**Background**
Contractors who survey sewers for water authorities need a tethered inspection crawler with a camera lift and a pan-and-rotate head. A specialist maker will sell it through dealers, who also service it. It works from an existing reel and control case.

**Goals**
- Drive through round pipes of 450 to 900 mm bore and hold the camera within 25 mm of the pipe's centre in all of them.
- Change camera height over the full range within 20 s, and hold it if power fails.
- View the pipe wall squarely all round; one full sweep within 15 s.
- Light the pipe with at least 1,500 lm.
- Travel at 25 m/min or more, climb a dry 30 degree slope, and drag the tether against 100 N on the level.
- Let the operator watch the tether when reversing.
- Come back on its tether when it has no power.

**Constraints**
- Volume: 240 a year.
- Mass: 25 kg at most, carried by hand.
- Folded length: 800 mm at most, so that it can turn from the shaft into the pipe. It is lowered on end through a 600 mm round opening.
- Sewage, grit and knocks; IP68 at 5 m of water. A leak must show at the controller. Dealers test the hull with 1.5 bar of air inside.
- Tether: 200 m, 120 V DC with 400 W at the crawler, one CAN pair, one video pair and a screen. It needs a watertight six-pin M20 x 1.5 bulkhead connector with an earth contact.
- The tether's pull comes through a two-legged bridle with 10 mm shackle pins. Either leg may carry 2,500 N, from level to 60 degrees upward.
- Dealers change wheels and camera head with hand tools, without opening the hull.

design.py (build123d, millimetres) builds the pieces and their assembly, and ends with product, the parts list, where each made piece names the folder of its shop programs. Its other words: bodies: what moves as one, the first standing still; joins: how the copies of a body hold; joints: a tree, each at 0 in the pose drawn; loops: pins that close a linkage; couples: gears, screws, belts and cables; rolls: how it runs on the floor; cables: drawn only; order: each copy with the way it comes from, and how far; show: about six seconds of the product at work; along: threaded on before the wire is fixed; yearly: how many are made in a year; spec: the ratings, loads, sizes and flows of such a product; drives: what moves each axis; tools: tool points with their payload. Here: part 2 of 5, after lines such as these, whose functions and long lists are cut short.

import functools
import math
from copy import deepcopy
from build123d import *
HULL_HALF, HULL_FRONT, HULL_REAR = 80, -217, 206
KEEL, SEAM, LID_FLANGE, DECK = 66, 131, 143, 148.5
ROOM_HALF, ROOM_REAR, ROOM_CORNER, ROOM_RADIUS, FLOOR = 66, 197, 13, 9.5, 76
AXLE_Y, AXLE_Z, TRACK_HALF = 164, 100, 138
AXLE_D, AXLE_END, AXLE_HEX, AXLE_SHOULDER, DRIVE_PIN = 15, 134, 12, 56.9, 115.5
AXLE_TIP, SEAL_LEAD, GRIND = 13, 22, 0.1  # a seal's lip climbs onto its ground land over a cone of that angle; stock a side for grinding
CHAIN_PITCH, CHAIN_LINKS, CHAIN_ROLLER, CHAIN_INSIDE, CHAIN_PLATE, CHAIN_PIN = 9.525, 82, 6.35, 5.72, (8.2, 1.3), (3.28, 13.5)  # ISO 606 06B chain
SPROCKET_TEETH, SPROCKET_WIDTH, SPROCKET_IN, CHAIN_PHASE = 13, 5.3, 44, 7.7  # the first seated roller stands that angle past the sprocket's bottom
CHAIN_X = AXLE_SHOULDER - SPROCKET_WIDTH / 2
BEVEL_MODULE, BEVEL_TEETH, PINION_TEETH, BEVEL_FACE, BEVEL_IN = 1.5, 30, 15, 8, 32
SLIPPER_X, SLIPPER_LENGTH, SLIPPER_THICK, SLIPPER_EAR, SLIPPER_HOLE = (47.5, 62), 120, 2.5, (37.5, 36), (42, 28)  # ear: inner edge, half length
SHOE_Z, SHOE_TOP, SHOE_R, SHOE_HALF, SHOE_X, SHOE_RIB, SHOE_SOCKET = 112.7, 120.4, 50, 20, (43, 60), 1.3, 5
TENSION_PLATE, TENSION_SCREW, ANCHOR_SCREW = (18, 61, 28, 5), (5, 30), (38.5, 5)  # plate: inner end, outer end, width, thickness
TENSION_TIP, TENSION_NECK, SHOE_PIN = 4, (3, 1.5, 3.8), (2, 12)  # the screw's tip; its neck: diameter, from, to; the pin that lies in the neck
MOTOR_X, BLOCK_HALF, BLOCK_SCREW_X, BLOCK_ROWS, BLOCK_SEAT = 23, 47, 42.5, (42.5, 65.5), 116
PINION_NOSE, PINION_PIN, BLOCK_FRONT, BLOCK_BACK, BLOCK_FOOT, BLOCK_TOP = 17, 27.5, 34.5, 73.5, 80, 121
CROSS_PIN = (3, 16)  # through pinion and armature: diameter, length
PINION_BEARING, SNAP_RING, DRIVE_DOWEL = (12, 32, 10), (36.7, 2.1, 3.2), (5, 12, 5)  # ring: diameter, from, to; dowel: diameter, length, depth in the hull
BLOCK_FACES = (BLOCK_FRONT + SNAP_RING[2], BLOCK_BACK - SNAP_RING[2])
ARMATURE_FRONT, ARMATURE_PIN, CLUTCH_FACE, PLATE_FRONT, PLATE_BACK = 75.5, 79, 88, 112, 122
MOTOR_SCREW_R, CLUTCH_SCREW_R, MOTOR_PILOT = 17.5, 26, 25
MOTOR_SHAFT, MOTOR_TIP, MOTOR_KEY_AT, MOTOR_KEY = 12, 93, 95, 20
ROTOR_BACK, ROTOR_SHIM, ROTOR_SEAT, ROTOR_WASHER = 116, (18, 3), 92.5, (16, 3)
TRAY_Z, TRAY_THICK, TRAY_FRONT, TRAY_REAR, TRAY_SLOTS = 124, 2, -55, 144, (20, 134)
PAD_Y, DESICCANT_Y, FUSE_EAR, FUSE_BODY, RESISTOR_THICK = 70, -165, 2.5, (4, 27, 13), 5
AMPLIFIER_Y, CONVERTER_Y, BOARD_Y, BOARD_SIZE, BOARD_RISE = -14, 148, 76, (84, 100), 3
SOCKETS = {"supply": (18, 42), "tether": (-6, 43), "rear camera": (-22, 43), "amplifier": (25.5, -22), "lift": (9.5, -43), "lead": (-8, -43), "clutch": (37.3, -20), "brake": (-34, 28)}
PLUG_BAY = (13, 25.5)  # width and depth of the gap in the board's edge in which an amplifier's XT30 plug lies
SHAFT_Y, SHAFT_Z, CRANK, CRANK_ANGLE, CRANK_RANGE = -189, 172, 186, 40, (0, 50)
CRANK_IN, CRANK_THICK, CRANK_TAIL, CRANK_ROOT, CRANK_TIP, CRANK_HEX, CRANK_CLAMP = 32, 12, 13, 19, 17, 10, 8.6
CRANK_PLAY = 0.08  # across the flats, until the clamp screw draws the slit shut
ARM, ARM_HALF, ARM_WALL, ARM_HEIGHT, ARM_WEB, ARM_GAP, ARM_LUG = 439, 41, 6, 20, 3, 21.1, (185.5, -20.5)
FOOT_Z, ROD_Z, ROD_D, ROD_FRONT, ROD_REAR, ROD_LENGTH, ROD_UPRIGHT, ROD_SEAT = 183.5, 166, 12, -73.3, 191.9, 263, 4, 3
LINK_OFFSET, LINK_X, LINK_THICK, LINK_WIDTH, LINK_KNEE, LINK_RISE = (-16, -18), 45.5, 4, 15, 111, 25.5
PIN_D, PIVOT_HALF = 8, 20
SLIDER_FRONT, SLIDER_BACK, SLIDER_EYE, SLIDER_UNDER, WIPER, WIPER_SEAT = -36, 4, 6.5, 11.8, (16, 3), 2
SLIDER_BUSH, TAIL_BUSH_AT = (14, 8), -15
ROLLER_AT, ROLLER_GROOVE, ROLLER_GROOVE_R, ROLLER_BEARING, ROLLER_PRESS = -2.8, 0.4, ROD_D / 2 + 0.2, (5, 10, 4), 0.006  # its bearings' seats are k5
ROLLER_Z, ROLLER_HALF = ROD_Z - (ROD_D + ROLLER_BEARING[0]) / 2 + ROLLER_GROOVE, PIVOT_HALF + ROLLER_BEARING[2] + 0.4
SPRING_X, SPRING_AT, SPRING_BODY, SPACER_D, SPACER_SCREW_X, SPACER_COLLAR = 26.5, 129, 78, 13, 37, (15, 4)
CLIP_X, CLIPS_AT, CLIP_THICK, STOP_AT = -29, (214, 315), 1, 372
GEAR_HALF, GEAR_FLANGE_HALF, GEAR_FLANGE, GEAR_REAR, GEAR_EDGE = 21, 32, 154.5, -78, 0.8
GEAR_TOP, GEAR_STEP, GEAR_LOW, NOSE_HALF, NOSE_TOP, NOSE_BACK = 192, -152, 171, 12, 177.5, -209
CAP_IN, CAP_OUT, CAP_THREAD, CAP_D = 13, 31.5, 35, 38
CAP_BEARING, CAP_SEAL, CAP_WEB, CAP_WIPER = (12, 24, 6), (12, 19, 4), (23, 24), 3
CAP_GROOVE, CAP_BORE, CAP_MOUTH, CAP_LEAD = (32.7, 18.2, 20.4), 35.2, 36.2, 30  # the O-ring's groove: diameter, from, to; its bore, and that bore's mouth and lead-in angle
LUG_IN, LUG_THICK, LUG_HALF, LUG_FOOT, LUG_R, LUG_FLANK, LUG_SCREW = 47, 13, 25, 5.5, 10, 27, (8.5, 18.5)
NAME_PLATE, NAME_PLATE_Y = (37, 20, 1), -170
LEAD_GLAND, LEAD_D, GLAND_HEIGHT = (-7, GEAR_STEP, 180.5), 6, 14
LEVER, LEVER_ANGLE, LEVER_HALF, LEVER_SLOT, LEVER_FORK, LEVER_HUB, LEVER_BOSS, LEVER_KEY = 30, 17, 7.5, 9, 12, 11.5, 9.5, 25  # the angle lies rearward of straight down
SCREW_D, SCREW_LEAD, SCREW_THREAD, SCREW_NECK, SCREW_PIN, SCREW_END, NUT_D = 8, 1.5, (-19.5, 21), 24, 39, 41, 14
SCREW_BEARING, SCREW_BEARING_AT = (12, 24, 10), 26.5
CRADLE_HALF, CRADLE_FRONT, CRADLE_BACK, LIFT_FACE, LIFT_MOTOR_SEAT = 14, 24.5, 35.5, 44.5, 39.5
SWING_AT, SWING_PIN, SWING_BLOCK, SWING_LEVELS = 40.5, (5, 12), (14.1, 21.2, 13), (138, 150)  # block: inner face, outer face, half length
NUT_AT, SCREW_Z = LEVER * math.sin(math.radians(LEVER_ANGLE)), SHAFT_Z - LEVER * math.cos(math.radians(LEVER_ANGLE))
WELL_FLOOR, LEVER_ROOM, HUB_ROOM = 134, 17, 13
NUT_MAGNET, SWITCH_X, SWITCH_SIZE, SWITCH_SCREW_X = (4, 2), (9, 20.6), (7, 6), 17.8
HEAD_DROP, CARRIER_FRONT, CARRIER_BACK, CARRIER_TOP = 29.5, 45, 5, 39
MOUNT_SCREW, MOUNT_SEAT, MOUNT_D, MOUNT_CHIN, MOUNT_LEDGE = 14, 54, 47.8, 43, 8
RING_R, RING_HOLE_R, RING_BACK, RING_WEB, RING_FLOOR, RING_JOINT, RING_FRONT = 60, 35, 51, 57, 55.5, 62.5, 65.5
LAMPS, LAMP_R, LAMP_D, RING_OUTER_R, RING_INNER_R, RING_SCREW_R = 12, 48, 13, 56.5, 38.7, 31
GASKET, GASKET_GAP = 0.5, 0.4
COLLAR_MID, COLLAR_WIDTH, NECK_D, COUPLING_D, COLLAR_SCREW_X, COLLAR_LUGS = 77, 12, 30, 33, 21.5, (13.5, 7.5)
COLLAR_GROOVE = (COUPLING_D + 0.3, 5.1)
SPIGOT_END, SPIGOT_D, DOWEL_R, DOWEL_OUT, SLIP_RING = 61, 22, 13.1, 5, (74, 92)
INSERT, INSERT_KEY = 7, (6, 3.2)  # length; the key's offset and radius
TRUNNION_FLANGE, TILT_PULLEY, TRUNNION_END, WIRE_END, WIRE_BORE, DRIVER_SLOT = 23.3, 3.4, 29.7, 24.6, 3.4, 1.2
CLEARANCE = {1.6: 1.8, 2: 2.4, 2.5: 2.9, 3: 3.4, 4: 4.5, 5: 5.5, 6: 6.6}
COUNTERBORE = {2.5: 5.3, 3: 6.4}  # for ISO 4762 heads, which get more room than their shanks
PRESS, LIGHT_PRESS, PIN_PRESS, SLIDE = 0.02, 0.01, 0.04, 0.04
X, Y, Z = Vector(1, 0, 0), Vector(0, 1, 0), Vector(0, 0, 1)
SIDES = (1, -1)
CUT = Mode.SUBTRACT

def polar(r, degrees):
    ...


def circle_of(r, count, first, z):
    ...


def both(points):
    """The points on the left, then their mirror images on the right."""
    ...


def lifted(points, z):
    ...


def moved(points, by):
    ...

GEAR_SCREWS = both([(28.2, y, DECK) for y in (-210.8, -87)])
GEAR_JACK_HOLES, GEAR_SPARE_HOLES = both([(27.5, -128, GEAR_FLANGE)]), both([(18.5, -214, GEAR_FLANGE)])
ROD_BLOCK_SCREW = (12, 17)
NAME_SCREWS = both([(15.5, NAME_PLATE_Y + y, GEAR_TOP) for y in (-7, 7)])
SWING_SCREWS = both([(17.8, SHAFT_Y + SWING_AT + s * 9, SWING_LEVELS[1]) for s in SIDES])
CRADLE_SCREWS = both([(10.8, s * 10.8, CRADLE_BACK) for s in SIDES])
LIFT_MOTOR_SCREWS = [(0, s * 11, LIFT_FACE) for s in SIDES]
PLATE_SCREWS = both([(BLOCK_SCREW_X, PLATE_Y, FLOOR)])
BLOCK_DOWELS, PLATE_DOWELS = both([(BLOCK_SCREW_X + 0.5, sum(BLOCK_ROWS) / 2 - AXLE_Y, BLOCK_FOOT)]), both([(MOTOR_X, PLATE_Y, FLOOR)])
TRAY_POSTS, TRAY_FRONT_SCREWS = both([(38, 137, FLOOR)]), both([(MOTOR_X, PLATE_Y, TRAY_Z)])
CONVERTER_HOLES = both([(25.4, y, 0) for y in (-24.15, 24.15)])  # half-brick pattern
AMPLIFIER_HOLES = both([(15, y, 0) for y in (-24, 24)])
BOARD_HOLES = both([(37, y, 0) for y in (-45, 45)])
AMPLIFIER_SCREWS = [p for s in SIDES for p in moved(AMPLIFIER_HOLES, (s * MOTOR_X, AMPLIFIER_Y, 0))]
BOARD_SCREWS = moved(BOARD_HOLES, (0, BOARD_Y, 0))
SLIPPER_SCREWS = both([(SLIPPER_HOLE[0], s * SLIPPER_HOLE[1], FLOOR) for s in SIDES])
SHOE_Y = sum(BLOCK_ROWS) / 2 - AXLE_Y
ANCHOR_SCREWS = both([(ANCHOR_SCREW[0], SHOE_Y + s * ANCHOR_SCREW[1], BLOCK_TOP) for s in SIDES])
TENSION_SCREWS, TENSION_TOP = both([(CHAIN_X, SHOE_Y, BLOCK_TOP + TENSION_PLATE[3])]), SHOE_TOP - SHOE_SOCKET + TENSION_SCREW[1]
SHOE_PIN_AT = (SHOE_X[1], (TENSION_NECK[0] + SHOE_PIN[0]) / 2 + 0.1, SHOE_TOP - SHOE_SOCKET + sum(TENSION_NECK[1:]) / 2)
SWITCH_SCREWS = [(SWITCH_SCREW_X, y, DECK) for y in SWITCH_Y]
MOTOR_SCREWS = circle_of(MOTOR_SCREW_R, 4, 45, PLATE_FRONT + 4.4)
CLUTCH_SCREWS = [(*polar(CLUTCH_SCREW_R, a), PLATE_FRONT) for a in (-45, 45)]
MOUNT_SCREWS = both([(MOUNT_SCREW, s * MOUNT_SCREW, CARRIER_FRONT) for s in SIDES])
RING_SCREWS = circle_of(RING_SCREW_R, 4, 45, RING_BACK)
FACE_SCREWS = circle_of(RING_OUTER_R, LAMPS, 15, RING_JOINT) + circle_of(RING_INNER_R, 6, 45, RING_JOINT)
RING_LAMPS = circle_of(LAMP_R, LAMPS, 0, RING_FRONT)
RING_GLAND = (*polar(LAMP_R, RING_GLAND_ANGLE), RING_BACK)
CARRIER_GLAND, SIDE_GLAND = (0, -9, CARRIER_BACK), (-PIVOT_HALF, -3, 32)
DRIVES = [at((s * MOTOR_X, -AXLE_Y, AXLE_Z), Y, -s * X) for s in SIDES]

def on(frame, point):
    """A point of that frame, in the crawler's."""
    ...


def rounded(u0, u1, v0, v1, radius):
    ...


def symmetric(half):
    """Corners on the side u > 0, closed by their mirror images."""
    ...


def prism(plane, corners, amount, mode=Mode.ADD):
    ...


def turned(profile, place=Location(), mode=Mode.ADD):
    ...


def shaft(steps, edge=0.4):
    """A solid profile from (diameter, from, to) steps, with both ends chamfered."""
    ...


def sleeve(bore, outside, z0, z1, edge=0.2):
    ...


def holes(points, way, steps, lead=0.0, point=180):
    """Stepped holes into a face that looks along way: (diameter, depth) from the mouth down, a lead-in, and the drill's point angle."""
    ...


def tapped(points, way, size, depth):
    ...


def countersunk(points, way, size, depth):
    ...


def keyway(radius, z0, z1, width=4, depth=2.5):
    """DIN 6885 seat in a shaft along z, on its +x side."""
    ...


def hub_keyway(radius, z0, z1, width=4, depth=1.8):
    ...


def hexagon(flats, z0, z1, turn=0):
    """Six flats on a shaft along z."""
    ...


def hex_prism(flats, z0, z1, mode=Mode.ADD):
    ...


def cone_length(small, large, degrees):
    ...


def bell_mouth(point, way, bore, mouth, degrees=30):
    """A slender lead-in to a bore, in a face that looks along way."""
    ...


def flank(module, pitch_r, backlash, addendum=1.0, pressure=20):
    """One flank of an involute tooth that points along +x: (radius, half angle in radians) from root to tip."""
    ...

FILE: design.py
def make_motor_plate():
    thick, back = PLATE_BACK - PLATE_FRONT, Pos(0, AXLE_Y, 0)
    with BuildPart() as plate:
        prism(Plane.XZ.offset(-PLATE_BACK), symmetric([(BLOCK_HALF, FLOOR), (BLOCK_HALF, TRAY_Z)]), thick)
        for frame in DRIVES:
            holes([on(back * frame, (0, 0, PLATE_FRONT))], -Y, [(MOTOR_PILOT, thick)], lead=0.4)
            holes([on(back * frame, p) for p in lifted(MOTOR_SCREWS, PLATE_FRONT)], -Y, [(7.4, MOTOR_SCREWS[0][2] - PLATE_FRONT), (CLEARANCE[4], thick)])
            holes([on(back * frame, p) for p in CLUTCH_SCREWS], -Y, [(3, thick)])
        holes(moved(lifted(PLATE_SCREWS, TRAY_Z), back.position), Z, [(7.4, TRAY_Z - BLOCK_SEAT), (CLEARANCE[4], TRAY_Z - FLOOR)])
        holes(moved(PLATE_DOWELS, back.position), -Z, [(DRIVE_DOWEL[0] + PRESS, DRIVE_DOWEL[1] - DRIVE_DOWEL[2] + 1.5)], lead=0.4, point=140)
        tapped(moved(TRAY_FRONT_SCREWS, back.position), Z, 4, 7.1)
    return plate.part


def make_pinion_shaft():
    with BuildPart() as spindle:
        turned(shaft([(10 - PRESS, PINION_NOSE, BLOCK_FRONT + 0.2), (PINION_BEARING[0] + LIGHT_PRESS, BLOCK_FRONT + 0.2, BLOCK_BACK), (16, BLOCK_BACK, ARMATURE_FRONT), (10 - PRESS, ARMATURE_FRONT, CLUTCH_FACE - 0.5)]))
        chamfer(spindle.edges().filter_by_position(Axis.Z, BLOCK_FRONT, BLOCK_FRONT + 1).sort_by(SortBy.RADIUS)[-1], 0.4)
        holes([(10, 0, PINION_PIN), (10, 0, ARMATURE_PIN)], X, [(CROSS_PIN[0] - PRESS, 20)])
    return spindle.part


def bevel_gear(teeth, mate, front, body):
    """Straight bevel teeth whose cones meet at the origin, on a blank that begins at front and goes on through body."""
    cone, apex = math.atan2(teeth, mate), BEVEL_MODULE * math.hypot(teeth, mate) / 2
    pitch_r, toe = apex * math.tan(cone), 1 - BEVEL_FACE / apex
    heel = lambda up, across=0: Vector(apex * math.sin(cone) + up * math.cos(cone), across, apex * math.cos(cone) - up * math.sin(cone))
    side = [(r * math.cos(a) - pitch_r, r * math.sin(a)) for r, a in flank(BEVEL_MODULE, pitch_r, 0.08, 0.9)]
    side[0] = (side[0][0] - 0.5, side[0][1])
    section = [heel(up, s * across) for s in SIDES for up, across in side[::s]]
    tooth = Solid.make_loft([Wire.make_polygon([p * k for p in section]) for k in (1, toe)], ruled=True)
    root, under = heel(-1.25 * BEVEL_MODULE), heel(-2.1 * BEVEL_MODULE)
    big, small = 1.002, toe * 0.998
    with BuildPart() as gear:
        turned([(0, front), (under.X * small - 0.3, front), (under.X * small, under.Z * small), (root.X * small, root.Z * small), (root.X * big, root.Z * big), (under.X * big, under.Z * big), *body(under * big)])
        add([Rot(0, 0, 360 * k / teeth) * deepcopy(tooth) for k in range(teeth)])
    return gear.part


def make_bevel_wheel():
    front, back = BEVEL_IN - MOTOR_X, SPROCKET_IN - MOTOR_X
    with BuildPart() as wheel:
        add(bevel_gear(BEVEL_TEETH, PINION_TEETH, front, lambda heel: [(heel.X - 1, heel.Z + 1.5), (12, heel.Z + 1.5), (12, back), (0, back)]))
        hex_prism(AXLE_HEX, 0, back, CUT)
        bell_mouth((0, 0, back), Z, AXLE_HEX - 1, AXLE_HEX + 2.2, 60)
    return wheel.part


def make_bevel_pinion():
    with BuildPart() as pinion:
        add(bevel_gear(PINION_TEETH, BEVEL_TEETH, PINION_NOSE, lambda heel: [(heel.X, heel.Z + 1), (9, heel.Z + 1.5), (9, BLOCK_FRONT - 0.6), (8, BLOCK_FRONT - 0.6), (8, BLOCK_FRONT), (0, BLOCK_FRONT)]))
        holes([(0, 0, BLOCK_FRONT)], Z, [(10, BLOCK_FRONT)], lead=0.3)
        holes([(10, 0, PINION_PIN)], X, [(CROSS_PIN[0], 20)])
    return pinion.part


SPROCKET_R = CHAIN_PITCH / 2 / math.sin(math.pi / SPROCKET_TEETH)


def make_sprocket():
    with BuildPart() as sprocket:
        with BuildSketch(Plane.XY.offset(AXLE_SHOULDER - SPROCKET_WIDTH)):
            Circle(SPROCKET_R + 1.7)
            with PolarLocations(SPROCKET_R, SPROCKET_TEETH):
                Circle(CHAIN_ROLLER / 2 + 0.08, mode=CUT)
                Polygon((-1.1, -3), (2.6, -4.7), (2.6, 4.7), (-1.1, 3), align=None, mode=CUT)
        extrude(amount=SPROCKET_WIDTH)
        turned(shaft([(26, SPROCKET_IN, CHAIN_X)]))
        hex_prism(AXLE_HEX, SPROCKET_IN, AXLE_SHOULDER, CUT)
        bell_mouth((0, 0, AXLE_SHOULDER), Z, AXLE_HEX - 1, AXLE_HEX + 1, 45)
    return sprocket.part


def chain_rollers():
    """The rollers' middles, from the axles' level: rearward over the slipper, round the rear sprocket, forward under the shoe and round the front sprocket."""
    wrap = SPROCKET_TEETH // 2
    straight = CHAIN_LINKS // 2 - wrap
    seated = [AXLE_Y * X + Vector(*polar(SPROCKET_R, CHAIN_PHASE - 90 + 360 * k / SPROCKET_TEETH)) for k in range(wrap + 2)]
    rear, (entry, *front) = seated[:-1], [Vector(-p.X, p.Y) for p in reversed(seated)]
    slipper = [Vector(-s * (SLIPPER_LENGTH + CHAIN_PITCH) / 2, FLOOR + SLIPPER_THICK + CHAIN_PLATE[0] / 2 - AXLE_Z) for s in SIDES]
    shoe = [Vector(SHOE_Y, SHOE_Z + SHOE_R - AXLE_Z) + Vector(*polar(SHOE_R + CHAIN_ROLLER / 2, angle)) for angle in range(-88, -102, -1)]
    lower, upper = (Wire.make_polygon(corners, close=False) for corners in ([front[-1], *slipper, rear[0]], [rear[-1], *shoe, entry, front[0]]))
    return [*(lower @ (k / straight) for k in range(straight)), *rear[:-1], *(upper @ (k / straight) for k in range(straight)), *front[:-1]]


def chain_link(inside, height, d, length):
    """Two plates that far apart, and the two rollers or pins between them."""
    with BuildPart() as link:
        with BuildSketch(Plane.XY.offset(inside / 2), Plane.XY.offset(-inside / 2 - CHAIN_PLATE[1])):
            SlotCenterToCenter(CHAIN_PITCH, height)
        extrude(amount=CHAIN_PLATE[1])
        with Locations((CHAIN_PITCH / 2, 0), (-CHAIN_PITCH / 2, 0)):
            Cylinder(d / 2, length)
    return link.part


def make_chain():
    rollers, (height, thick) = chain_rollers(), CHAIN_PLATE
    places = [Pos((p + q) / 2) * Rot(0, 0, math.degrees(math.atan2((q - p).Y, (q - p).X))) for p, q in zip(rollers, rollers[1:] + rollers[:1])]
    links = [chain_link(CHAIN_INSIDE, height, CHAIN_ROLLER, CHAIN_INSIDE), chain_link(CHAIN_INSIDE + 2 * thick - 0.1, height - 0.6, *CHAIN_PIN)]
    with BuildPart() as chain:
        add([place * deepcopy(links[k % 2]) for k, place in enumerate(places)], clean=False)
    return chain.part


def make_chain_slipper():
    (inner, outer), (ear, ear_half) = SLIPPER_X, SLIPPER_EAR
    half = [(outer, SLIPPER_LENGTH / 2), (inner, SLIPPER_LENGTH / 2), (inner, ear_half), (ear, ear_half)]
    with BuildPart() as slipper:
        prism(Plane.XY, [(x, s * y, 3) for s in SIDES for x, y in half[::s]], SLIPPER_THICK)
        holes(lifted(SLIPPER_SCREWS[:2], 0), -Z, [(CLEARANCE[3], SLIPPER_THICK)])
    return slipper.part


def make_chain_shoe():
    """Its rib presses on the rollers of the chain's upper run, and its ears slide on the pinion block. 16 mm of its screw take up 0.8 % of the chain's length."""
    gap = (BLOCK_FACES[1] - BLOCK_FACES[0]) / 2 + 0.2
    with BuildPart() as shoe:
        for (x0, x1), radius in ((SHOE_X, SHOE_R - SHOE_RIB), ((AXLE_SHOULDER - SPROCKET_WIDTH, AXLE_SHOULDER), SHOE_R)):
            with BuildSketch(Plane.YZ.offset(x0)):
                with Locations((0, SHOE_Z + SHOE_R)):
                    Circle(radius)
                with Locations((0, SHOE_TOP)):
                    Rectangle(2 * SHOE_HALF, SHOE_R, align=(Align.CENTER, Align.MAX), mode=Mode.INTERSECT)
            extrude(amount=x1 - x0)
        prism(Plane.XY.offset(SHOE_Z), symmetric([(BLOCK_HALF + 0.5, s * gap) for s in SIDES]), SHOE_TOP - SHOE_Z, CUT)
        holes([(CHAIN_X, 0, SHOE_TOP)], Z, [(TENSION_TIP + 0.1, SHOE_SOCKET)], lead=0.4)
        holes([SHOE_PIN_AT], X, [(SHOE_PIN[0], SHOE_X[1] - SHOE_X[0])])
    return shoe.part


def make_tension_screw():
    """Its tip turns in the shoe, where a pin in its neck keeps it."""
    (d, length), (_, neck_from, neck_to) = TENSION_SCREW, TENSION_NECK
    with BuildPart() as screw:
        turned(shaft([(TENSION_TIP, 0, neck_from), TENSION_NECK, (TENSION_TIP, neck_to, SHOE_SOCKET + 0.3), (d, SHOE_SOCKET + 0.3, length)]))
        prism(Plane.XY.offset(length), symmetric([(d, -0.6), (d, 0.6)]), -DRIVER_SLOT, CUT)
    return screw.part


def make_tension_plate():
    inner, outer, width, thick = TENSION_PLATE
    with BuildPart() as plate:
        prism(Plane.XY, rounded(inner, outer, -width / 2, width / 2, 5), thick)
        for points, d in ((ANCHOR_SCREWS[:2], CLEARANCE[4]), (TENSION_SCREWS[:1], TENSION_SCREW[0])):
            holes(moved(lifted(points, 0), -SHOE_Y * Y), -Z, [(d, thick)])
    return plate.part


def make_drive_motor():
    """Hall encoder, 40 mm motor and 42 mm planetary reducer."""
    with BuildPart() as motor:
        turned(shaft([(MOTOR_PILOT - SLIDE, PLATE_BACK - 2.5, PLATE_BACK), (42, PLATE_BACK, PLATE_BACK + 70), (40, PLATE_BACK + 70, PLATE_BACK + 141), (32, PLATE_BACK + 141, PLATE_BACK + 157)], 0.6))
        holes([(0, 0, PLATE_BACK - 2.5)], -Z, [(15.1, 14)])
        holes(lifted(MOTOR_SCREWS, PLATE_BACK), -Z, [(4, 10)])
    return motor.part


def make_drive_motor_shaft():
    """With its keyway, its shoulder and a DIN 332 centre thread M4."""
    shoulder = ROTOR_BACK + ROTOR_SHIM[1]
    with BuildPart() as output:
        turned(shaft([(MOTOR_SHAFT - PRESS, MOTOR_TIP, shoulder), (15, shoulder, PLATE_BACK + 11.4)]))
        keyway(MOTOR_SHAFT / 2, MOTOR_KEY_AT, MOTOR_KEY_AT + MOTOR_KEY)
        tapped([(0, 0, MOTOR_TIP)], -Z, 4, 10)
    return output.part


def make_clutch_field():
    with BuildPart() as field:
        turned(sleeve(22.4, 44, CLUTCH_FACE + 6.3, PLATE_FRONT, 0.4))
        turned(sleeve(22.4, MOTOR_PILOT - SLIDE, PLATE_FRONT - 1, PLATE_FRONT + 2))
        for x, y, _ in CLUTCH_SCREWS:
            with BuildSketch(Plane.XY.offset(PLATE_FRONT - 2.5)):
                SlotCenterPoint((0.88 * x, 0.88 * y), (x, y), 7.6)
            extrude(amount=2.5)
        holes(CLUTCH_SCREWS, Z, [(CLEARANCE[3], 2.5)])
    return field.part


def make_clutch_rotor():
    """It slides onto the motor's key. The end screw draws it against the shims, which set it 0.3 off the field."""
    with BuildPart() as rotor:
        turned(shaft([(42, CLUTCH_FACE, CLUTCH_FACE + 6), (22.3, CLUTCH_FACE + 6, ROTOR_BACK)]))
        holes([(0, 0, ROTOR_BACK)], Z, [(MOTOR_SHAFT, 40)], lead=0.4)
        holes([(0, 0, CLUTCH_FACE)], -Z, [(ROTOR_WASHER[0] + 0.5, ROTOR_SEAT - CLUTCH_FACE)])
        hub_keyway(MOTOR_SHAFT / 2, CLUTCH_FACE, ROTOR_BACK)
    return rotor.part


def make_rotor_washer():
    d, thick = ROTOR_WASHER
    with BuildPart() as washer:
        turned(shaft([(d, 0, thick)], 0.3))
        countersunk([(0, 0, thick)], Z, 4, thick)
    return washer.part


def make_clutch_armature():
    with BuildPart() as armature:
        turned(shaft([(18, ARMATURE_FRONT, CLUTCH_FACE - 5.5), (42, CLUTCH_FACE - 5.5, CLUTCH_FACE)]))
        holes([(0, 0, ARMATURE_FRONT)], -Z, [(10, 20)], lead=0.3)
        holes([(10, 0, ARMATURE_PIN)], X, [(CROSS_PIN[0], 20)])
    return armature.part


def make_tray():
    with BuildPart() as tray:
        prism(Plane.XY, rounded(-BLOCK_HALF - 1, BLOCK_HALF + 1, TRAY_FRONT, TRAY_REAR, 4), TRAY_THICK)
        holes(lifted(TRAY_FRONT_SCREWS + TRAY_POSTS, 0), -Z, [(CLEARANCE[4], TRAY_THICK)])
        holes(AMPLIFIER_SCREWS + BOARD_SCREWS, -Z, [(4.2, TRAY_THICK)])  # for clinch nuts M3
        for y in TRAY_SLOTS:
            prism(Plane.XY, rounded(-26, 26, y - 5, y + 5, 4), TRAY_THICK, CUT)
    return tray.part


def make_tray_post():
    with BuildPart() as post:
        turned(sleeve(CLEARANCE[4], 10, 0, TRAY_Z - FLOOR, 0.3))
    return post.part


def make_main_board():
    (width, depth), x, edge = PLUG_BAY, SOCKETS["amplifier"][0], -BOARD_SIZE[1] / 2
    with BuildPart() as board:
        with BuildSketch():
            RectangleRounded(*BOARD_SIZE, 3)
            with Locations(*[(s * x, edge) for s in SIDES]):
                RectangleRounded(width, 2 * depth, 1, mode=CUT)
        extrude(amount=1.6)
        holes(BOARD_HOLES, -Z, [(3.2, 1.6)])
    return board.part


def make_amplifier():
    with BuildPart() as amplifier:
        prism(Plane.XY, rounded(-19, 19, -28, 28, 2), 3)
        prism(Plane.XY, rounded(-18, 18, -19, 19, 1), 13)
        for s in SIDES:
            prism(Plane.XY, rounded(-10, 10, s * 23 - 4, s * 23 + 4, 0.5), 11)
        holes(AMPLIFIER_HOLES, -Z, [(CLEARANCE[3], 3)])
    return amplifier.part


def make_converter():
    with BuildPart() as converter:
        prism(Plane.XY, rounded(-30.5, 30.5, -29, 29, 3), 12.7)
        for s in SIDES:
            prism(Plane.XY, rounded(-18, 18, s * 24 - 4, s * 24 + 4, 0.5), 19)
        holes(CONVERTER_HOLES, -Z, [(CLEARANCE[3], 12.7)])
    return converter.part


def make_fuse_holder():
    """Its origin lies under the screw in its ear."""
    front, rear, height = FUSE_BODY
    with BuildPart() as holder:
        prism(Plane.XY, rounded(-5, 5, -4, rear, 1), FUSE_EAR)
        prism(Plane.XY, rounded(-5, 5, front, rear, 1), height)
        holes([(0, 0, 0)], -Z, [(CLEARANCE[3], FUSE_EAR)])
    return holder.part


def make_brake_resistor():
    """A TO-247 case; its origin lies under its screw."""
    with BuildPart() as resistor:
        prism(Plane.XY, rounded(-15.5, 5.5, -8, 8, 0.5), RESISTOR_THICK)
        with Locations(*[(-18, s * 5, RESISTOR_THICK / 2) for s in SIDES]):
            Box(6, 1.5, 0.8)
        holes([(0, 0, 0)], -Z, [(CLEARANCE[3], RESISTOR_THICK)])
    return resistor.part


def make_gap_pad():
    """Squeezed under a drive motor, it leads the motor's heat into the hull's floor."""
    with BuildPart() as pad:
        Box(16, 55, 5, align=(Align.CENTER, Align.CENTER, Align.MIN))
    return pad.part


def make_desiccant():
    with BuildPart() as pack:
        Box(50, 22, 9, align=(Align.CENTER, Align.CENTER, Align.MIN))
        fillet(pack.edges(), 2.5)
    return pack.part


def make_tail_connector():
    with BuildPart() as connector:
        turned(shaft([(14, -16, -10), (20, -10, 0), (26, 0, 6), (24, 6, 24)], 0.8))
        with BuildSketch(Plane.XY.offset(1)):
            RegularPolygon(13.5, 6, major_radius=False)
        extrude(amount=5)
        holes([(0, 0, 24)], Z, [(18, 13)], lead=0.6)
        with Locations(*circle_of(5, 6, 0, 15)):
            Cylinder(1, 8)
        with Locations((0, 0, 16)):
            Cylinder(1, 10)  # the earth contact leads
        with Locations((*polar(8.4, 270), 16)):
            Cylinder(1.5, 10)
    return connector.part

# Lift


def make_lift_housing():
    with BuildPart() as housing:
        prism(Plane.YZ.offset(-GEAR_HALF), [(NOSE_BACK, DECK), (GEAR_REAR, DECK), (GEAR_REAR, GEAR_LOW, 2), (GEAR_STEP, GEAR_LOW), (GEAR_STEP, GEAR_TOP, 2), (NOSE_BACK, GEAR_TOP, 8)], 2 * GEAR_HALF)
        with BuildPart() as nose:  # its inside corners are round
            prism(Plane.XY.offset(DECK), symmetric([(NOSE_HALF, HULL_FRONT), (NOSE_HALF, NOSE_BACK, 5.2), (GEAR_HALF - 1, NOSE_BACK), (GEAR_HALF - 1, SHAFT_Y)]), GEAR_TOP - DECK)
            prism(Plane.YZ.offset(-GEAR_HALF), [(HULL_FRONT, DECK), (SHAFT_Y, DECK), (SHAFT_Y, GEAR_TOP - 8), (NOSE_BACK, GEAR_TOP - 8), (NOSE_BACK, NOSE_TOP + 2.5, 5.2), (HULL_FRONT, NOSE_TOP, 3)],
                  2 * GEAR_HALF, Mode.INTERSECT)
        prism(Plane.XY.offset(DECK), symmetric([(GEAR_FLANGE_HALF, HULL_FRONT), (GEAR_FLANGE_HALF, GEAR_REAR)]), GEAR_FLANGE - DECK)
        for s in SIDES:
            # The bearing cap's rim dips into the flange
            holes([(s * (GEAR_FLANGE_HALF + 1), SHAFT_Y, SHAFT_Z)], s * X, [(CAP_D + 0.6, GEAR_FLANGE_HALF + 1 - GEAR_HALF)])
            holes([(s * GEAR_HALF, SHAFT_Y, SHAFT_Z)], s * X, [(CAP_BORE, GEAR_HALF - CAP_GROOVE[1]), (CAP_THREAD, 9), (CAP_THREAD - 1.5, GEAR_HALF)])  # M35 x 1.5
            bell_mouth((s * GEAR_HALF, SHAFT_Y, SHAFT_Z), s * X, CAP_BORE, CAP_MOUTH, CAP_LEAD)
            for x, z in ((GEAR_HALF, GEAR_TOP), (GEAR_FLANGE_HALF, GEAR_FLANGE)):
                prism(Plane.XZ, [(s * (x - GEAR_EDGE), z), (s * x, z), (s * x, z - GEAR_EDGE)], -HULL_FRONT, CUT)
        # Rooms for lever, swing blocks, motor and wires
        prism(Plane.XY.offset(DECK), rounded(-9.6, 9.6, SHAFT_Y - 22, SHAFT_Y + 20, 3.2), LEVER_ROOM, CUT)
        prism(Plane.XY.offset(DECK), rounded(-CAP_IN - 0.4, CAP_IN + 0.4, SHAFT_Y - 13, SHAFT_Y + 20, 3.2), HUB_ROOM, CUT)
        prism(Plane((0, SHAFT_Y + SWING_AT, DECK), X, Z), symmetric([(SWING_BLOCK[1] + 0.1, s * (SWING_BLOCK[2] + SLIDE / 2), 3.2) for s in SIDES]), SWING_LEVELS[1] - DECK, CUT)
        prism(Plane.XY.offset(DECK), rounded(-15, 15, SHAFT_Y + 11, GEAR_REAR - 5.5, 3.5), GEAR_LOW - 3 - DECK, CUT)
        prism(Plane.XY.offset(DECK), rounded(-12.5, 12.5, GEAR_STEP - 19.5, GEAR_STEP - 8, 5.5), GEAR_TOP - 6.5 - DECK, CUT)
        holes([LEAD_GLAND], Y, [(10, 12)])  # M10 x 1
        holes(GEAR_SCREWS, -Z, [(CLEARANCE[4], GEAR_FLANGE - DECK)])
        holes(GEAR_JACK_HOLES, Z, [(4, GEAR_FLANGE - DECK)])  # M4, to jack the housing off its seal
        holes(GEAR_SPARE_HOLES, Z, [(3.3, 3)], point=140)
        tapped(SWING_SCREWS, -Z, 3, 6.8)
        tapped(SWITCH_SCREWS, -Z, 2, 4.7)
        tapped(NAME_SCREWS, Z, 2, 3.7)
    return housing.part


def make_name_plate():
    length, width, thick = NAME_PLATE
    with BuildPart() as plate:
        with BuildSketch():
            RectangleRounded(length, width, 2)
        extrude(amount=thick)
        holes(moved(NAME_SCREWS, (0, -NAME_PLATE_Y, -GEAR_TOP)), -Z, [(CLEARANCE[2], thick)])
    return plate.part


def make_bearing_cap():
    rim, (_, seat, width) = GEAR_HALF + 5, CAP_BEARING
    with BuildPart() as cap:
        turned([(0, CAP_IN), (CAP_THREAD / 2 - 1, CAP_IN), (CAP_THREAD / 2, CAP_IN + 1), (CAP_THREAD / 2, GEAR_HALF), (CAP_D / 2, GEAR_HALF), (CAP_D / 2, rim - 2),
                (CAP_D / 2 - 2, rim), (14, rim), (14, CAP_OUT - 2.5), (11.5, CAP_OUT), (0, CAP_OUT)])  # M35 x 1.5
        turned(sleeve(CAP_GROOVE[0], CAP_D, *CAP_GROOVE[1:], 0), mode=CUT)  # O-ring 32 x 1.5
        # The cap slides over its bearing 6901. A lip seal stands on each side of a web: one holds the gas in, the other, behind a wiper, the water out.
        holes([(0, 0, CAP_IN)], -Z, [(seat + LIGHT_PRESS, width)], lead=0.4)
        holes([(0, 0, CAP_IN + width)], -Z, [CAP_SEAL[1:], (14, CAP_OUT - CAP_IN)], lead=0.4)
        holes([(0, 0, CAP_OUT)], Z, [(CAP_SEAL[1], CAP_OUT - CAP_WEB[1])], lead=0.4)
        for s in SIDES:
            prism(Plane.XY.offset(rim - 3), rounded(s * 20 - 5.5, s * 20 + 5.5, -2.2, 2.2, 2.1), 4, CUT)  # for the pin spanner
    return cap.part


HEX_END, HEX_CORNERS, CROSS_END = LUG_IN - 1.2, 11.3, LUG_IN + 8
CROSS_SEAT, CROSS_LAND, CROSS_STEP = CAP_BEARING[0] + LIGHT_PRESS, CAP_SEAL[0] - 0.05, CAP_IN + CAP_BEARING[2]


def cross_section(stock):
    seat, land, journal = CROSS_SEAT + 2 * stock, CROSS_LAND + 2 * stock, 8 - SLIDE
    half = [(seat, CROSS_STEP), (land, CROSS_STEP), (land, CRANK_IN - cone_length(HEX_CORNERS, land, SEAL_LEAD)), (HEX_CORNERS, CRANK_IN), (HEX_CORNERS, HEX_END - 0.4), (HEX_CORNERS - 0.8, HEX_END),
            (journal, HEX_END), (journal, CROSS_END - 0.4), (journal - 0.8, CROSS_END), (0, CROSS_END)]
    return [(d / 2, s * z) for s in (-1, 1) for d, z in half[::s]]


def cross_shaft(stock):
    """The seals' lands are hardened to 52 HRC and ground. The bearings pass over them without touching, and the lips over the hexagons."""
    with BuildPart() as cross:
        turned(cross_section(stock))
        for s in SIDES:
            hexagon(CRANK_HEX - CRANK_PLAY, s * CRANK_IN, s * HEX_END, CRANK_ANGLE + 90 - LEVER_ANGLE)
        keyway(6, -LEVER_KEY / 2, LEVER_KEY / 2)
    return cross.part


def make_cross_shaft():
    return cross_shaft(0)


def make_lift_lever():
    """Keyed to the cross shaft."""
    hub = CAP_IN - 0.05
    with BuildPart() as lever:
        with BuildSketch():
            SlotCenterPoint((LEVER / 2, 0), (LEVER, 0), 2 * LEVER_BOSS)
        extrude(amount=LEVER_HALF, both=True)
        Cylinder(LEVER_BOSS, 2 * hub - 1)
        prism(Plane.XY.offset(0.5 - hub), [(0, -LEVER_BOSS), (LEVER_HUB, -LEVER_BOSS, 9), (LEVER_HUB, LEVER_BOSS, 9), (0, LEVER_BOSS)], 2 * hub - 1)
        Cylinder(7.6, 2 * hub)  # bears on the bearings' inner rings only
        prism(Plane.XY.offset(-LEVER_SLOT / 2), [(x, s * LEVER) for s in SIDES for x in (LEVER - LEVER_FORK, 2 * LEVER)[::s]], LEVER_SLOT, CUT)
        holes([(0, 0, hub)], Z, [(12 + PRESS, 2 * hub)], lead=0.3)
        holes([(LEVER, 0, LEVER_HALF)], Z, [(NUT_D, 2 * LEVER_HALF)], lead=0.3)
        hub_keyway(6, -hub, hub)
    return lever.part


def make_lift_nut():
    """A barrel along z, tapped Tr 8 x 1.5 across."""
    with BuildPart() as nut:
        turned(shaft([(NUT_D - SLIDE, -LEVER_HALF, LEVER_HALF)]))
        holes([(NUT_D / 2, 0, 0)], X, [(SCREW_D, NUT_D)])
        holes([(0, 0, LEVER_HALF)], Z, [(NUT_MAGNET[0] + 0.1, NUT_MAGNET[1])])
    return nut.part


def make_limit_switch():
    """Hangs under the lift housing."""
    width, height = SWITCH_SIZE
    with BuildPart() as switch:
        prism(Plane.XY, rounded(*SWITCH_X, -width / 2, width / 2, 1), -height)
        holes([(SWITCH_SCREW_X, 0, 0)], Z, [(CLEARANCE[2], height)])
    return switch.part


def make_lift_screw():
    """Tr 8 x 1.5, which locks itself. The lift's weight pulls its collar against the bearing."""
    (start, end), (d, _, width), seat = SCREW_THREAD, SCREW_BEARING, SCREW_BEARING_AT
    with BuildPart() as screw:
        turned(shaft([(SCREW_D, start, end), (SCREW_D - SCREW_LEAD - 0.5, end, SCREW_NECK), (d - SLIDE, SCREW_NECK, seat - 1.1), (11.5, seat - 1.1, seat), (d + LIGHT_PRESS, seat, seat + width),
                      (14.6, seat + width, SCREW_END)], 0.5))
        holes([(0, 0, SCREW_END)], Z, [(6, 12.5)], lead=0.3, point=140)
        prism(Plane.XY.offset(SCREW_PIN - 1.3), symmetric([(d, -1.1), (d, 1.1)]), SCREW_END, CUT)  # takes the pin in the motor's shaft
    return screw.part


def make_screw_cradle():
    """Holds the screw's bearing against the motor's plate."""
    with BuildPart() as cradle:
        prism(Plane.XY.offset(CRADLE_FRONT), rounded(-CRADLE_HALF, CRADLE_HALF, -CRADLE_HALF, CRADLE_HALF, 2), CRADLE_BACK - CRADLE_FRONT)
        holes([(0, 0, CRADLE_BACK)], Z, [(SCREW_BEARING[1] - LIGHT_PRESS, CRADLE_BACK - SCREW_BEARING_AT), (20.5, CRADLE_BACK - CRADLE_FRONT)], lead=0.4)  # bearing 3901
        holes(CRADLE_SCREWS, Z, [(CLEARANCE[3], CRADLE_BACK - CRADLE_FRONT)])
    return cradle.part


def make_lift_motor_plate():
    """Centred on the screw's bearing, it swings with screw and motor on two pins."""
    thick, pilot = LIFT_FACE - CRADLE_BACK, SCREW_BEARING_AT + SCREW_BEARING[2] - CRADLE_BACK
    with BuildPart() as plate:
        prism(Plane.XY.offset(CRADLE_BACK), rounded(-CRADLE_HALF, CRADLE_HALF, -CRADLE_HALF - 1, CRADLE_HALF + 1, 2), thick)
        holes([(0, 0, CRADLE_BACK)], -Z, [(SCREW_BEARING[1] + PRESS, pilot), (18, pilot + 0.5), (15.1, SCREW_END + 0.5 - CRADLE_BACK), (12, thick)])
        holes(lifted(LIFT_MOTOR_SCREWS, CRADLE_BACK), -Z, [(COUNTERBORE[2.5], LIFT_MOTOR_SEAT - CRADLE_BACK), (CLEARANCE[2.5], thick)])
        holes(CRADLE_SCREWS, -Z, [(3, thick)])
        for s in SIDES:
            holes([(s * CRADLE_HALF, 0, SWING_AT)], s * X, [(SWING_PIN[0] - PRESS, CRADLE_HALF)])
    return plate.part


def make_swing_block():
    (inner, outer, half), (bottom, top) = SWING_BLOCK, SWING_LEVELS
    with BuildPart() as block:
        prism(Plane.XY.offset(bottom), rounded(inner, outer, -half, half, 3.3), top - bottom)
        holes([(inner, 0, SCREW_Z)], -X, [(SWING_PIN[0] + 1.5 * PRESS, outer - inner)], lead=0.3)
        holes(moved(SWING_SCREWS[:2], (0, -SHAFT_Y - SWING_AT, 0)), Z, [(CLEARANCE[3], top - bottom)])
    return block.part


def make_lift_motor():
    """Three planetary stages, the motor and its Hall encoder."""
    face = LIFT_FACE
    with BuildPart() as motor:
        turned(shaft([(12 - SLIDE, face - 2, face), (28, face, face + 29.5), (27.6, face + 29.5, face + 53.5), (22, face + 53.5, face + 59.5)], 0.3))
        holes([(0, 0, face - 2)], -Z, [(6.1, 10)])
        holes(LIFT_MOTOR_SCREWS, -Z, [(2.5, 6)])
    return motor.part


def make_lift_motor_shaft():
    with BuildPart() as output:
        turned(shaft([(6 - PRESS, LIFT_FACE - 15, LIFT_FACE + 7.9)]))
        holes([(4, 0, SCREW_PIN)], X, [(2, 8)])
    return output.part


def make_lug():
    height = SHAFT_Z - DECK
    with BuildPart() as lug:
        peak = (0, height + LUG_R / math.sin(math.radians(LUG_FLANK)), LUG_R)
        foot = (peak[1] - LUG_FOOT) * math.tan(math.radians(LUG_FLANK))
        prism(Plane.YZ, symmetric([(LUG_HALF, 0), (LUG_HALF, LUG_FOOT), (foot, LUG_FOOT, 3.2), peak]), LUG_THICK)  # round inside corners
        for s in SIDES:
            prism(Plane.XY.offset(LUG_FOOT), [(3.4, s * (LUG_SCREW[1] - 5), 4.8), (30, s * (LUG_SCREW[1] - 5)), (30, s * 40), (3.4, s * 40)], 40, CUT)
        holes([(LUG_SCREW[0], s * LUG_SCREW[1], 0) for s in SIDES], -Z, [(CLEARANCE[4], LUG_FOOT)])
        holes([(0, 0, height)], -X, [(10, 9)], lead=0.4)  # seat of the bush
    return lug.part


def make_crank():
    with BuildPart() as crank:
        prism(Plane.XY.offset(-CRANK_THICK / 2), [(-CRANK_TAIL, -CRANK_ROOT / 2, 3), (14, -CRANK_ROOT / 2), (CRANK - 30, -CRANK_TIP / 2), (CRANK + 8, -CRANK_TIP / 2, 7.5),
                                                  (CRANK + 8, CRANK_TIP / 2, 7.5), (CRANK - 30, CRANK_TIP / 2), (14, CRANK_ROOT / 2), (-CRANK_TAIL, CRANK_ROOT / 2, 3)], CRANK_THICK)
        with BuildSketch():
            RegularPolygon(CRANK_HEX / 2, 6, major_radius=False)
            with Locations((-CRANK_TAIL, 0)):
                Rectangle(2 * CRANK_TAIL, 1)
        extrude(amount=CRANK_THICK, both=True, mode=CUT)
        with BuildSketch(Plane.XZ):
            with Locations((CRANK, 0)):
                SlotOverall(56, ARM_WALL + 0.4)
        extrude(amount=CRANK_ROOT, both=True, mode=CUT)
        holes([(CRANK, 0, CRANK_THICK / 2)], Z, [(6, CRANK_THICK)])
        holes([(-CRANK_CLAMP, CRANK_ROOT / 2, 0)], Y, [(COUNTERBORE[3], 2), (CLEARANCE[3], CRANK_ROOT / 2), (3, CRANK_ROOT)])
    return crank.part


def make_rod_block():
    height = ROD_Z - DECK
    with BuildPart() as block:
        prism(Plane.XY, symmetric([(18, 0), (18, 25)]), 5)
        prism(Plane.XZ, symmetric([(10, 0), (10, height + 10, 9)]), -ROD_UPRIGHT)
        holes([(0, ROD_UPRIGHT, height)], Y, [(ROD_D + PRESS, ROD_SEAT)], lead=0.3)  # the rod is shut in between two blind seats
        countersunk(both([(*ROD_BLOCK_SCREW, 5)]), Z, 4, 5)
    return block.part


def make_guide_rod():
    with BuildPart() as rod:
        turned(shaft([(ROD_D, -ROD_LENGTH / 2, ROD_LENGTH / 2)]))
    return rod.part


def make_slider():
    """The arm's foot; its origin lies on the axis of the foot pin. The head's overhang presses its nose down on the rod, on a bush, and its tail up against the rod, on a roller."""
    rod, skid, roller, (seat, length) = ROD_Z - FOOT_Z, DECK + 2 - FOOT_Z, ROLLER_Z - FOOT_Z, SLIDER_BUSH
    with BuildPart() as slider:
        prism(Plane.YZ.offset(-PIVOT_HALF), [(SLIDER_FRONT, rod - SLIDER_UNDER), (SLIDER_BACK, rod - SLIDER_UNDER), (SLIDER_BACK, -SLIDER_EYE), (SLIDER_EYE, -SLIDER_EYE), (SLIDER_EYE, SLIDER_EYE, 6),
                                             (-SLIDER_EYE, SLIDER_EYE), (SLIDER_FRONT, 5, 12)], 2 * PIVOT_HALF)
        for s in SIDES:
            prism(Plane.XZ.offset(-LINK_OFFSET[0]), [(s * 18.5, skid), (s * 30, skid), (s * 30, skid + 8.5), (s * 18.5, skid + 8.5)], LINK_OFFSET[0] - SLIDER_FRONT)
            # The skid ends in a boss for the roller's bearing MR105
            prism(Plane.YZ.offset(s * 18.5), [(SLIDER_FRONT, skid), (SLIDER_BACK, skid), (SLIDER_BACK, roller + 6.8), (ROLLER_AT - 4.7, roller + 6.8, 3), (ROLLER_AT - 8.7, skid + 8.5, 5.2), (SLIDER_FRONT, skid + 8.5)],
                  s * (ROLLER_HALF - 18.5))
            holes([(s * ROLLER_HALF, ROLLER_AT, roller)], s * X, [(ROLLER_BEARING[1] - LIGHT_PRESS, ROLLER_HALF - PIVOT_HALF), (8.5, ROLLER_HALF - PIVOT_HALF + 0.3), (ROLLER_BEARING[0] + 0.5, ROLLER_HALF)], lead=0.3)
            holes([(s * PIVOT_HALF, *LINK_OFFSET)], s * X, [(PIN_D, 10.5)], lead=0.4, point=140)
        # Each bush stands against a shoulder, behind a wiper
        holes([(0, SLIDER_FRONT, rod)], -Y, [(WIPER[0], WIPER_SEAT), (seat, WIPER_SEAT + length), (ROD_D + 0.8, SLIDER_BACK - SLIDER_FRONT)], lead=0.3)
        holes([(0, SLIDER_BACK, rod)], Y, [WIPER, (seat, SLIDER_BACK - TAIL_BUSH_AT)], lead=0.3)
        holes([(PIVOT_HALF, 0, 0)], X, [(PIN_D, 2 * PIVOT_HALF)])
    return slider.part


def make_tail_bush():
    """Runs clear of the rod, and takes only side loads and jolts."""
    return plain(sleeve(ROD_D + 0.3, SLIDER_BUSH[0] + 0.06, 0, SLIDER_BUSH[1]))


def make_tail_roller():
    """Hardened and ground."""
    d = ROLLER_BEARING[0]
    with BuildPart() as roller:
        turned(shaft([(d + ROLLER_PRESS, -ROLLER_HALF, ROLLER_HALF)], 0.3))
        Torus(d / 2 - ROLLER_GROOVE + ROLLER_GROOVE_R, ROLLER_GROOVE_R, mode=CUT)
    return roller.part


def make_arm():
    """A channel, open below, with a boss at each corner and a lug under each wall."""
    half, inside, (lug, drop) = ARM_HEIGHT / 2, ARM_HALF - ARM_WALL, ARM_LUG
    with BuildPart() as arm:
        prism(Plane.XY.offset(-ARM_HALF), [(-8, -7.6, 7), (26, -half), (ARM - 26, -half), (ARM + 8, -7.6, 7), (ARM + 8, 7.6, 7), (ARM - 26, half), (26, half), (-8, 7.6, 7)], 2 * ARM_HALF)
        for z in (-ARM_HALF, inside):
            prism(Plane.XY.offset(z), [(lug - 30, 0), (lug - 30, -half), (lug - 22, -half, 8), (lug, drop - 13.5, 7), (lug + 22, -half, 8), (lug + 30, -half), (lug + 30, 0)], ARM_WALL)
        prism(Plane.XZ.offset(ARM_WEB - half), rounded(10, ARM - 10, -inside, inside, 5.5), ARM_HEIGHT, CUT)
        for end in (0, ARM):
            prism(Plane.XZ.offset(-ARM_HEIGHT), rounded(end - 26, end + 26, -ARM_GAP, ARM_GAP, 5.5), 2 * ARM_HEIGHT, CUT)
        for s in SIDES:
            holes([(end, 0, s * ARM_HALF) for end in (0, ARM)], s * Z, [(10, ARM_HALF - ARM_GAP)], lead=0.4)
            holes([(lug, drop, s * ARM_HALF)], s * Z, [(8, ARM_WALL)], lead=0.3)
            holes([(SPRING_AT, 0, s * ARM_HALF)], s * Z, [(6, ARM_WALL)])
        tapped([(STOP_AT, -half, s * (ARM_HALF - ARM_WALL / 2)) for s in SIDES], -Y, 3, 6)
        holes([(x, half, -CLIP_X - 8) for x in CLIPS_AT], Y, [(3, ARM_WEB)])
    return arm.part


def make_link():
    with BuildPart() as link:
        with BuildSketch():
            with BuildLine() as middle:
                FilletPolyline((0, 0), (LINK_KNEE, LINK_RISE), (ARM - LINK_KNEE, LINK_RISE), (ARM, 0), radius=20)
                offset(amount=LINK_WIDTH / 2)
            make_face()
        extrude(amount=LINK_THICK / 2, both=True)
        holes([(x, 0, LINK_THICK / 2) for x in (0, ARM)], Z, [(10, LINK_THICK)])
    return link.part


def ring_groove(d, z):
    """Steps of a pin's end: a DIN 471 groove that begins at z, and 2 mm beyond it."""
    return [(d - 0.4, z, z + 0.9), (d - SLIDE, z + 0.9, z + 2.9)]


def through_pin(half):
    """A pin that is pushed in by hand and has a retaining ring at each end."""
    right = ring_groove(PIN_D, half)
    with BuildPart() as pin:
        turned(shaft([(d, -b, -a) for d, a, b in reversed(right)] + [(PIN_D - SLIDE, -half, half)] + right))
    return pin.part


ARM_RING, LINK_RING, CRANK_RING, SPRING_RING = ARM_HALF + 0.2, LINK_X + LINK_THICK + 0.2, CRANK_IN + CRANK_THICK + 0.1, SPRING_X - 3.2


def make_arm_pin():
    return through_pin(ARM_RING)


def make_link_pin():
    return through_pin(LINK_RING)


def make_link_stud():
    with BuildPart() as stud:
        turned(shaft([(PIN_D + PIN_PRESS, PIVOT_HALF - 10, PIVOT_HALF), (PIN_D - SLIDE, PIVOT_HALF, LINK_RING), *ring_groove(PIN_D, LINK_RING)]))
    return stud.part


CRANK_PIN_HEAD, CRANK_PIN_RECESS = CRANK_IN - 2.5, (3.3, 1.2)


def make_crank_pin():
    with BuildPart() as pin:
        turned(shaft([(9, CRANK_PIN_HEAD, CRANK_IN), (6 - SLIDE, CRANK_IN, CRANK_RING), (5.7, CRANK_RING, CRANK_RING + 0.8), (6 - SLIDE, CRANK_RING + 0.8, CRANK_RING + 2.4)], 0))
        fillet(pin.edges().sort_by(Axis.Z)[0], 2)
        chamfer(pin.edges().sort_by(Axis.Z)[-1], 0.4)
        holes([(0, 0, CRANK_PIN_HEAD)], -Z, [CRANK_PIN_RECESS], point=140)
    return pin.part


def make_spring_stud():
    inside = ARM_HALF - ARM_WALL
    with BuildPart() as stud:
        turned(shaft([(6 - SLIDE, SPRING_RING - 2.4, SPRING_RING - 0.8), (5.7, SPRING_RING - 0.8, SPRING_RING), (6 - SLIDE, SPRING_RING, SPRING_X + 3.2), (9, SPRING_X + 3.2, inside), (6 + 1.5 * PRESS, inside, ARM_HALF - 0.2)]))
    return stud.part


SPACER_END = LINK_X - 1.1


def make_top_spacer():
    collar, width = SPACER_COLLAR
    with BuildPart() as spacer:
        turned(shaft([(SPACER_D, PIVOT_HALF, SPACER_END - width), (collar, SPACER_END - width, SPACER_END)]))
        for z, way in ((PIVOT_HALF, -Z), (SPACER_END, Z)):
            holes([(0, 0, z)], way, [(PIN_D + 0.1, SPACER_END - PIVOT_HALF)], lead=0.4)
    return spacer.part


def make_foot_spacer():
    with BuildPart() as spacer:
        turned(sleeve(PIN_D + 0.1, SPACER_D, SPRING_X + 6.1, SPACER_END, 0.4))
        holes([(SPACER_D / 2, 0, SPACER_SCREW_X)], X, [(3, SPACER_D / 2)])
    return spacer.part


def make_spring_body():
    with BuildPart() as body:
        Cylinder(6, 12, rotation=(0, 90, 0))
        turned(shaft([(6, 4.5, 10), (11.6, 10, SPRING_BODY)], 0.8))
        holes([(6, 0, 0)], X, [(PIN_D + 0.05, 12)])
        holes([(0, 0, SPRING_BODY)], Z, [(4.05, SPRING_BODY - 14)])
    return body.part


def make_spring_rod():
    """Its origin is the middle of its eye."""
    with BuildPart() as rod:
        Cylinder(5.5, 6, rotation=(0, 90, 0))
        turned(shaft([(4, -92, -16), (5.8, -16, -4)]))
        hex_prism(6, -17, -13)  # the eye's lock nut
        holes([(3, 0, 0)], X, [(6.05, 6)])
    return rod.part


def make_cable_clip():
    with BuildPart() as clip:
        with BuildSketch(Plane.YZ.offset(-4)):
            with Locations((8, 3.7)):
                Circle(3.7)
            with Locations((2, CLIP_THICK / 2)):
                Rectangle(12, CLIP_THICK)
            with Locations((8, 3.7)):
                Circle(3.05, mode=CUT)
        extrude(amount=8)
        holes([(0, 0, 0)], -Z, [(3.2, CLIP_THICK)])
    return clip.part


# Carrier and lamp ring

FACET = [(PIVOT_HALF, CARRIER_TOP, -11), (11, CARRIER_TOP, CARRIER_FRONT), (PIVOT_HALF, 12, CARRIER_FRONT)]


def facet_plane(side):
    a, b, c = (Vector(side * x, y, z) for x, y, z in FACET)
    normal = (b - a).cross(c - a).normalized()
    return Plane(a, (b - a).normalized(), normal if normal.X * side > 0 else -normal)


def make_carrier():
    with BuildPart() as carrier:
        prism(Plane.YZ.offset(-PIVOT_HALF), [(-PIVOT_HALF, CARRIER_FRONT), (CARRIER_TOP, CARRIER_FRONT), (CARRIER_TOP, -11), (32, -17), (25, -17), (3, CARRIER_BACK, 5.5), (-PIVOT_HALF, CARRIER_BACK)], 2 * PIVOT_HALF)
        for s in SIDES:
            split(bisect_by=facet_plane(s), keep=Keep.BOTTOM)
        holes([(PIVOT_HALF, HEAD_DROP, 0), (PIVOT_HALF, HEAD_DROP + LINK_OFFSET[1], -LINK_OFFSET[0])], X, [(PIN_D, 2 * PIVOT_HALF)])
        holes([(0, 0, CARRIER_FRONT)], Z, [(20, 20)], lead=0.8)  # wiring chamber
        holes([CARRIER_GLAND], -Z, [(10, 8), (9, 27)], point=118)  # M10 x 1
        holes([SIDE_GLAND], -X, [(8, 6), (7, 14)], point=140)  # M8 x 1
        tapped(MOUNT_SCREWS, Z, 3, 7.8)
        tapped([(0, CARRIER_TOP, 10)], Y, 6, 9)  # for an accessory; the crawler is lifted by its handles or the tow yoke, never here
    return carrier.part


def insert_key(z0, z1, grow, mode):
    """The round key that clocks a connector's insert to the dowel."""
    offset, radius = INSERT_KEY
    turned(sleeve(0, 2 * (radius + grow), z0, z1, 0), Pos(offset, 0), mode)


def make_head_mount():
    neck = COLLAR_MID - COLLAR_WIDTH / 2 - 0.5
    with BuildPart() as mount:
        turned(shaft([(20 - SLIDE, CARRIER_FRONT - 5.5, CARRIER_FRONT - 3.8), (17.6, CARRIER_FRONT - 3.8, CARRIER_FRONT - 1.8), (20 - SLIDE, CARRIER_FRONT - 1.8, CARRIER_FRONT), (2 * RING_HOLE_R, CARRIER_FRONT, RING_BACK),
                      (MOUNT_D, RING_BACK, neck), (NECK_D, neck, COLLAR_MID - 2.5), (COUPLING_D, COLLAR_MID - 2.5, COLLAR_MID)]))
        # In front of the ring the barrel is smaller below a ledge on each side
        with BuildSketch(Plane.XY.offset(RING_WEB)) as relief:
            with Locations((0, MOUNT_LEDGE)):
                Rectangle(2 * MOUNT_D, MOUNT_D, align=(Align.CENTER, Align.MAX))
            Circle(MOUNT_CHIN / 2, mode=CUT)
            fillet(relief.vertices().sort_by_distance((0, MOUNT_D, 0))[:2], 2.1)
        extrude(amount=neck - RING_WEB, mode=CUT)
        holes([(0, 0, COLLAR_MID)], Z, [(SPIGOT_D, COLLAR_MID - SPIGOT_END + 0.5), (16, COLLAR_MID - SPIGOT_END + INSERT + 0.1), (12, 40)], lead=0.6)
        holes(lifted(MOUNT_SCREWS, neck), Z, [(COUNTERBORE[3], neck - MOUNT_SEAT), (CLEARANCE[3], neck - CARRIER_FRONT)])
        holes(RING_SCREWS, Z, [(3, RING_BACK - CARRIER_FRONT)])
        insert_key(SPIGOT_END - INSERT - 0.1, SPIGOT_END, 0, CUT)
        holes([(0, DOWEL_R, COLLAR_MID)], Z, [(2, DOWEL_OUT + 0.6)], point=140)  # the dowel enters the head 2 mm before the contacts meet
    return mount.part


def make_ring_body():
    with BuildPart() as ring:
        turned([(24, RING_BACK + 0.5), (24.5, RING_BACK), (RING_R - 0.6, RING_BACK), (RING_R, RING_BACK + 0.6), (RING_R, RING_JOINT), (RING_HOLE_R, RING_JOINT), (RING_HOLE_R, RING_WEB), (24, RING_WEB)])
        for z in (53, 56, 59):
            turned(sleeve(2 * RING_R - 3, 2 * RING_R + 2, z, z + 1.3, 0), mode=CUT)
        turned(sleeve(2 * LAMP_R - 13, 2 * LAMP_R + 13, RING_FLOOR, RING_JOINT, 0), mode=CUT)
        tapped(FACE_SCREWS, Z, 1.6, 4)
        holes(RING_SCREWS, -Z, [(CLEARANCE[3], RING_WEB - RING_BACK)])
        holes([RING_GLAND], -Z, [(8, RING_FLOOR - RING_BACK)])  # M8 x 1
    return ring.part


def make_ring_face():
    back = RING_JOINT + GASKET_GAP
    with BuildPart() as face:
        turned([(RING_HOLE_R, back), (RING_R, back), (RING_R, RING_FRONT - 1.4), (RING_R - 1.4, RING_FRONT), (RING_HOLE_R, RING_FRONT)])
        holes(RING_LAMPS, Z, [(LAMP_D, RING_FRONT - back)])
        holes(lifted(FACE_SCREWS, RING_FRONT), Z, [(3.2, 1.4), (CLEARANCE[1.6], RING_FRONT - back)])
    return face.part


def make_ring_gasket():
    with BuildPart() as gasket:
        turned(sleeve(2 * RING_HOLE_R + 0.6, 2 * RING_R - 0.6, 0, GASKET, 0))
        holes(lifted(RING_LAMPS, 0), -Z, [(LAMP_D + 0.2, GASKET)])
        holes(lifted(FACE_SCREWS, 0), -Z, [(2, GASKET)])
    return gasket.part


LAMP_BOARD = (LAMP_R - 6.2, LAMP_R + 6.2, 1.6)


def make_lamp_board():
    inner, outer, thick = LAMP_BOARD
    with BuildPart() as board:
        turned(sleeve(2 * inner, 2 * outer, 0, thick, 0))
        holes(lifted([RING_GLAND], 0), -Z, [(4.5, thick)])
    return board.part


def make_lamp_lens():
    with BuildPart() as lens:
        turned([(0, -5.6), (3.6, -5.6), (LAMP_D / 2 - 0.4, -2.6), (LAMP_D / 2 - 0.03, -2.6), (LAMP_D / 2 - 0.03, -0.2), (4.4, -0.2), (3.4, -1.2), (0, -0.7)])
    return lens.part


def make_collar_half():
    tall, low = COLLAR_LUGS
    with BuildPart() as collar:
        with BuildSketch() as section:
            Circle(19)
            with Locations((13, tall / 2)):
                Rectangle(26, tall)
            with Locations((-13, low / 2)):
                Rectangle(26, low)
            split(bisect_by=Plane.XZ.offset(-0.25), keep=Keep.BOTTOM)
            fillet([v for v in section.vertices() if abs(math.hypot(v.X, v.Y) - 19) < 0.01], 3.2)
        extrude(amount=COLLAR_WIDTH / 2, both=True)
        Cylinder(NECK_D / 2, COLLAR_WIDTH, mode=CUT)
        Cylinder(COLLAR_GROOVE[0] / 2, COLLAR_GROOVE[1], mode=CUT)
        holes([(COLLAR_SCREW_X, tall, 0)], Y, [(CLEARANCE[4], tall)])
        holes([(-COLLAR_SCREW_X, low, 0)], Y, [(4, low)])
    return collar.part
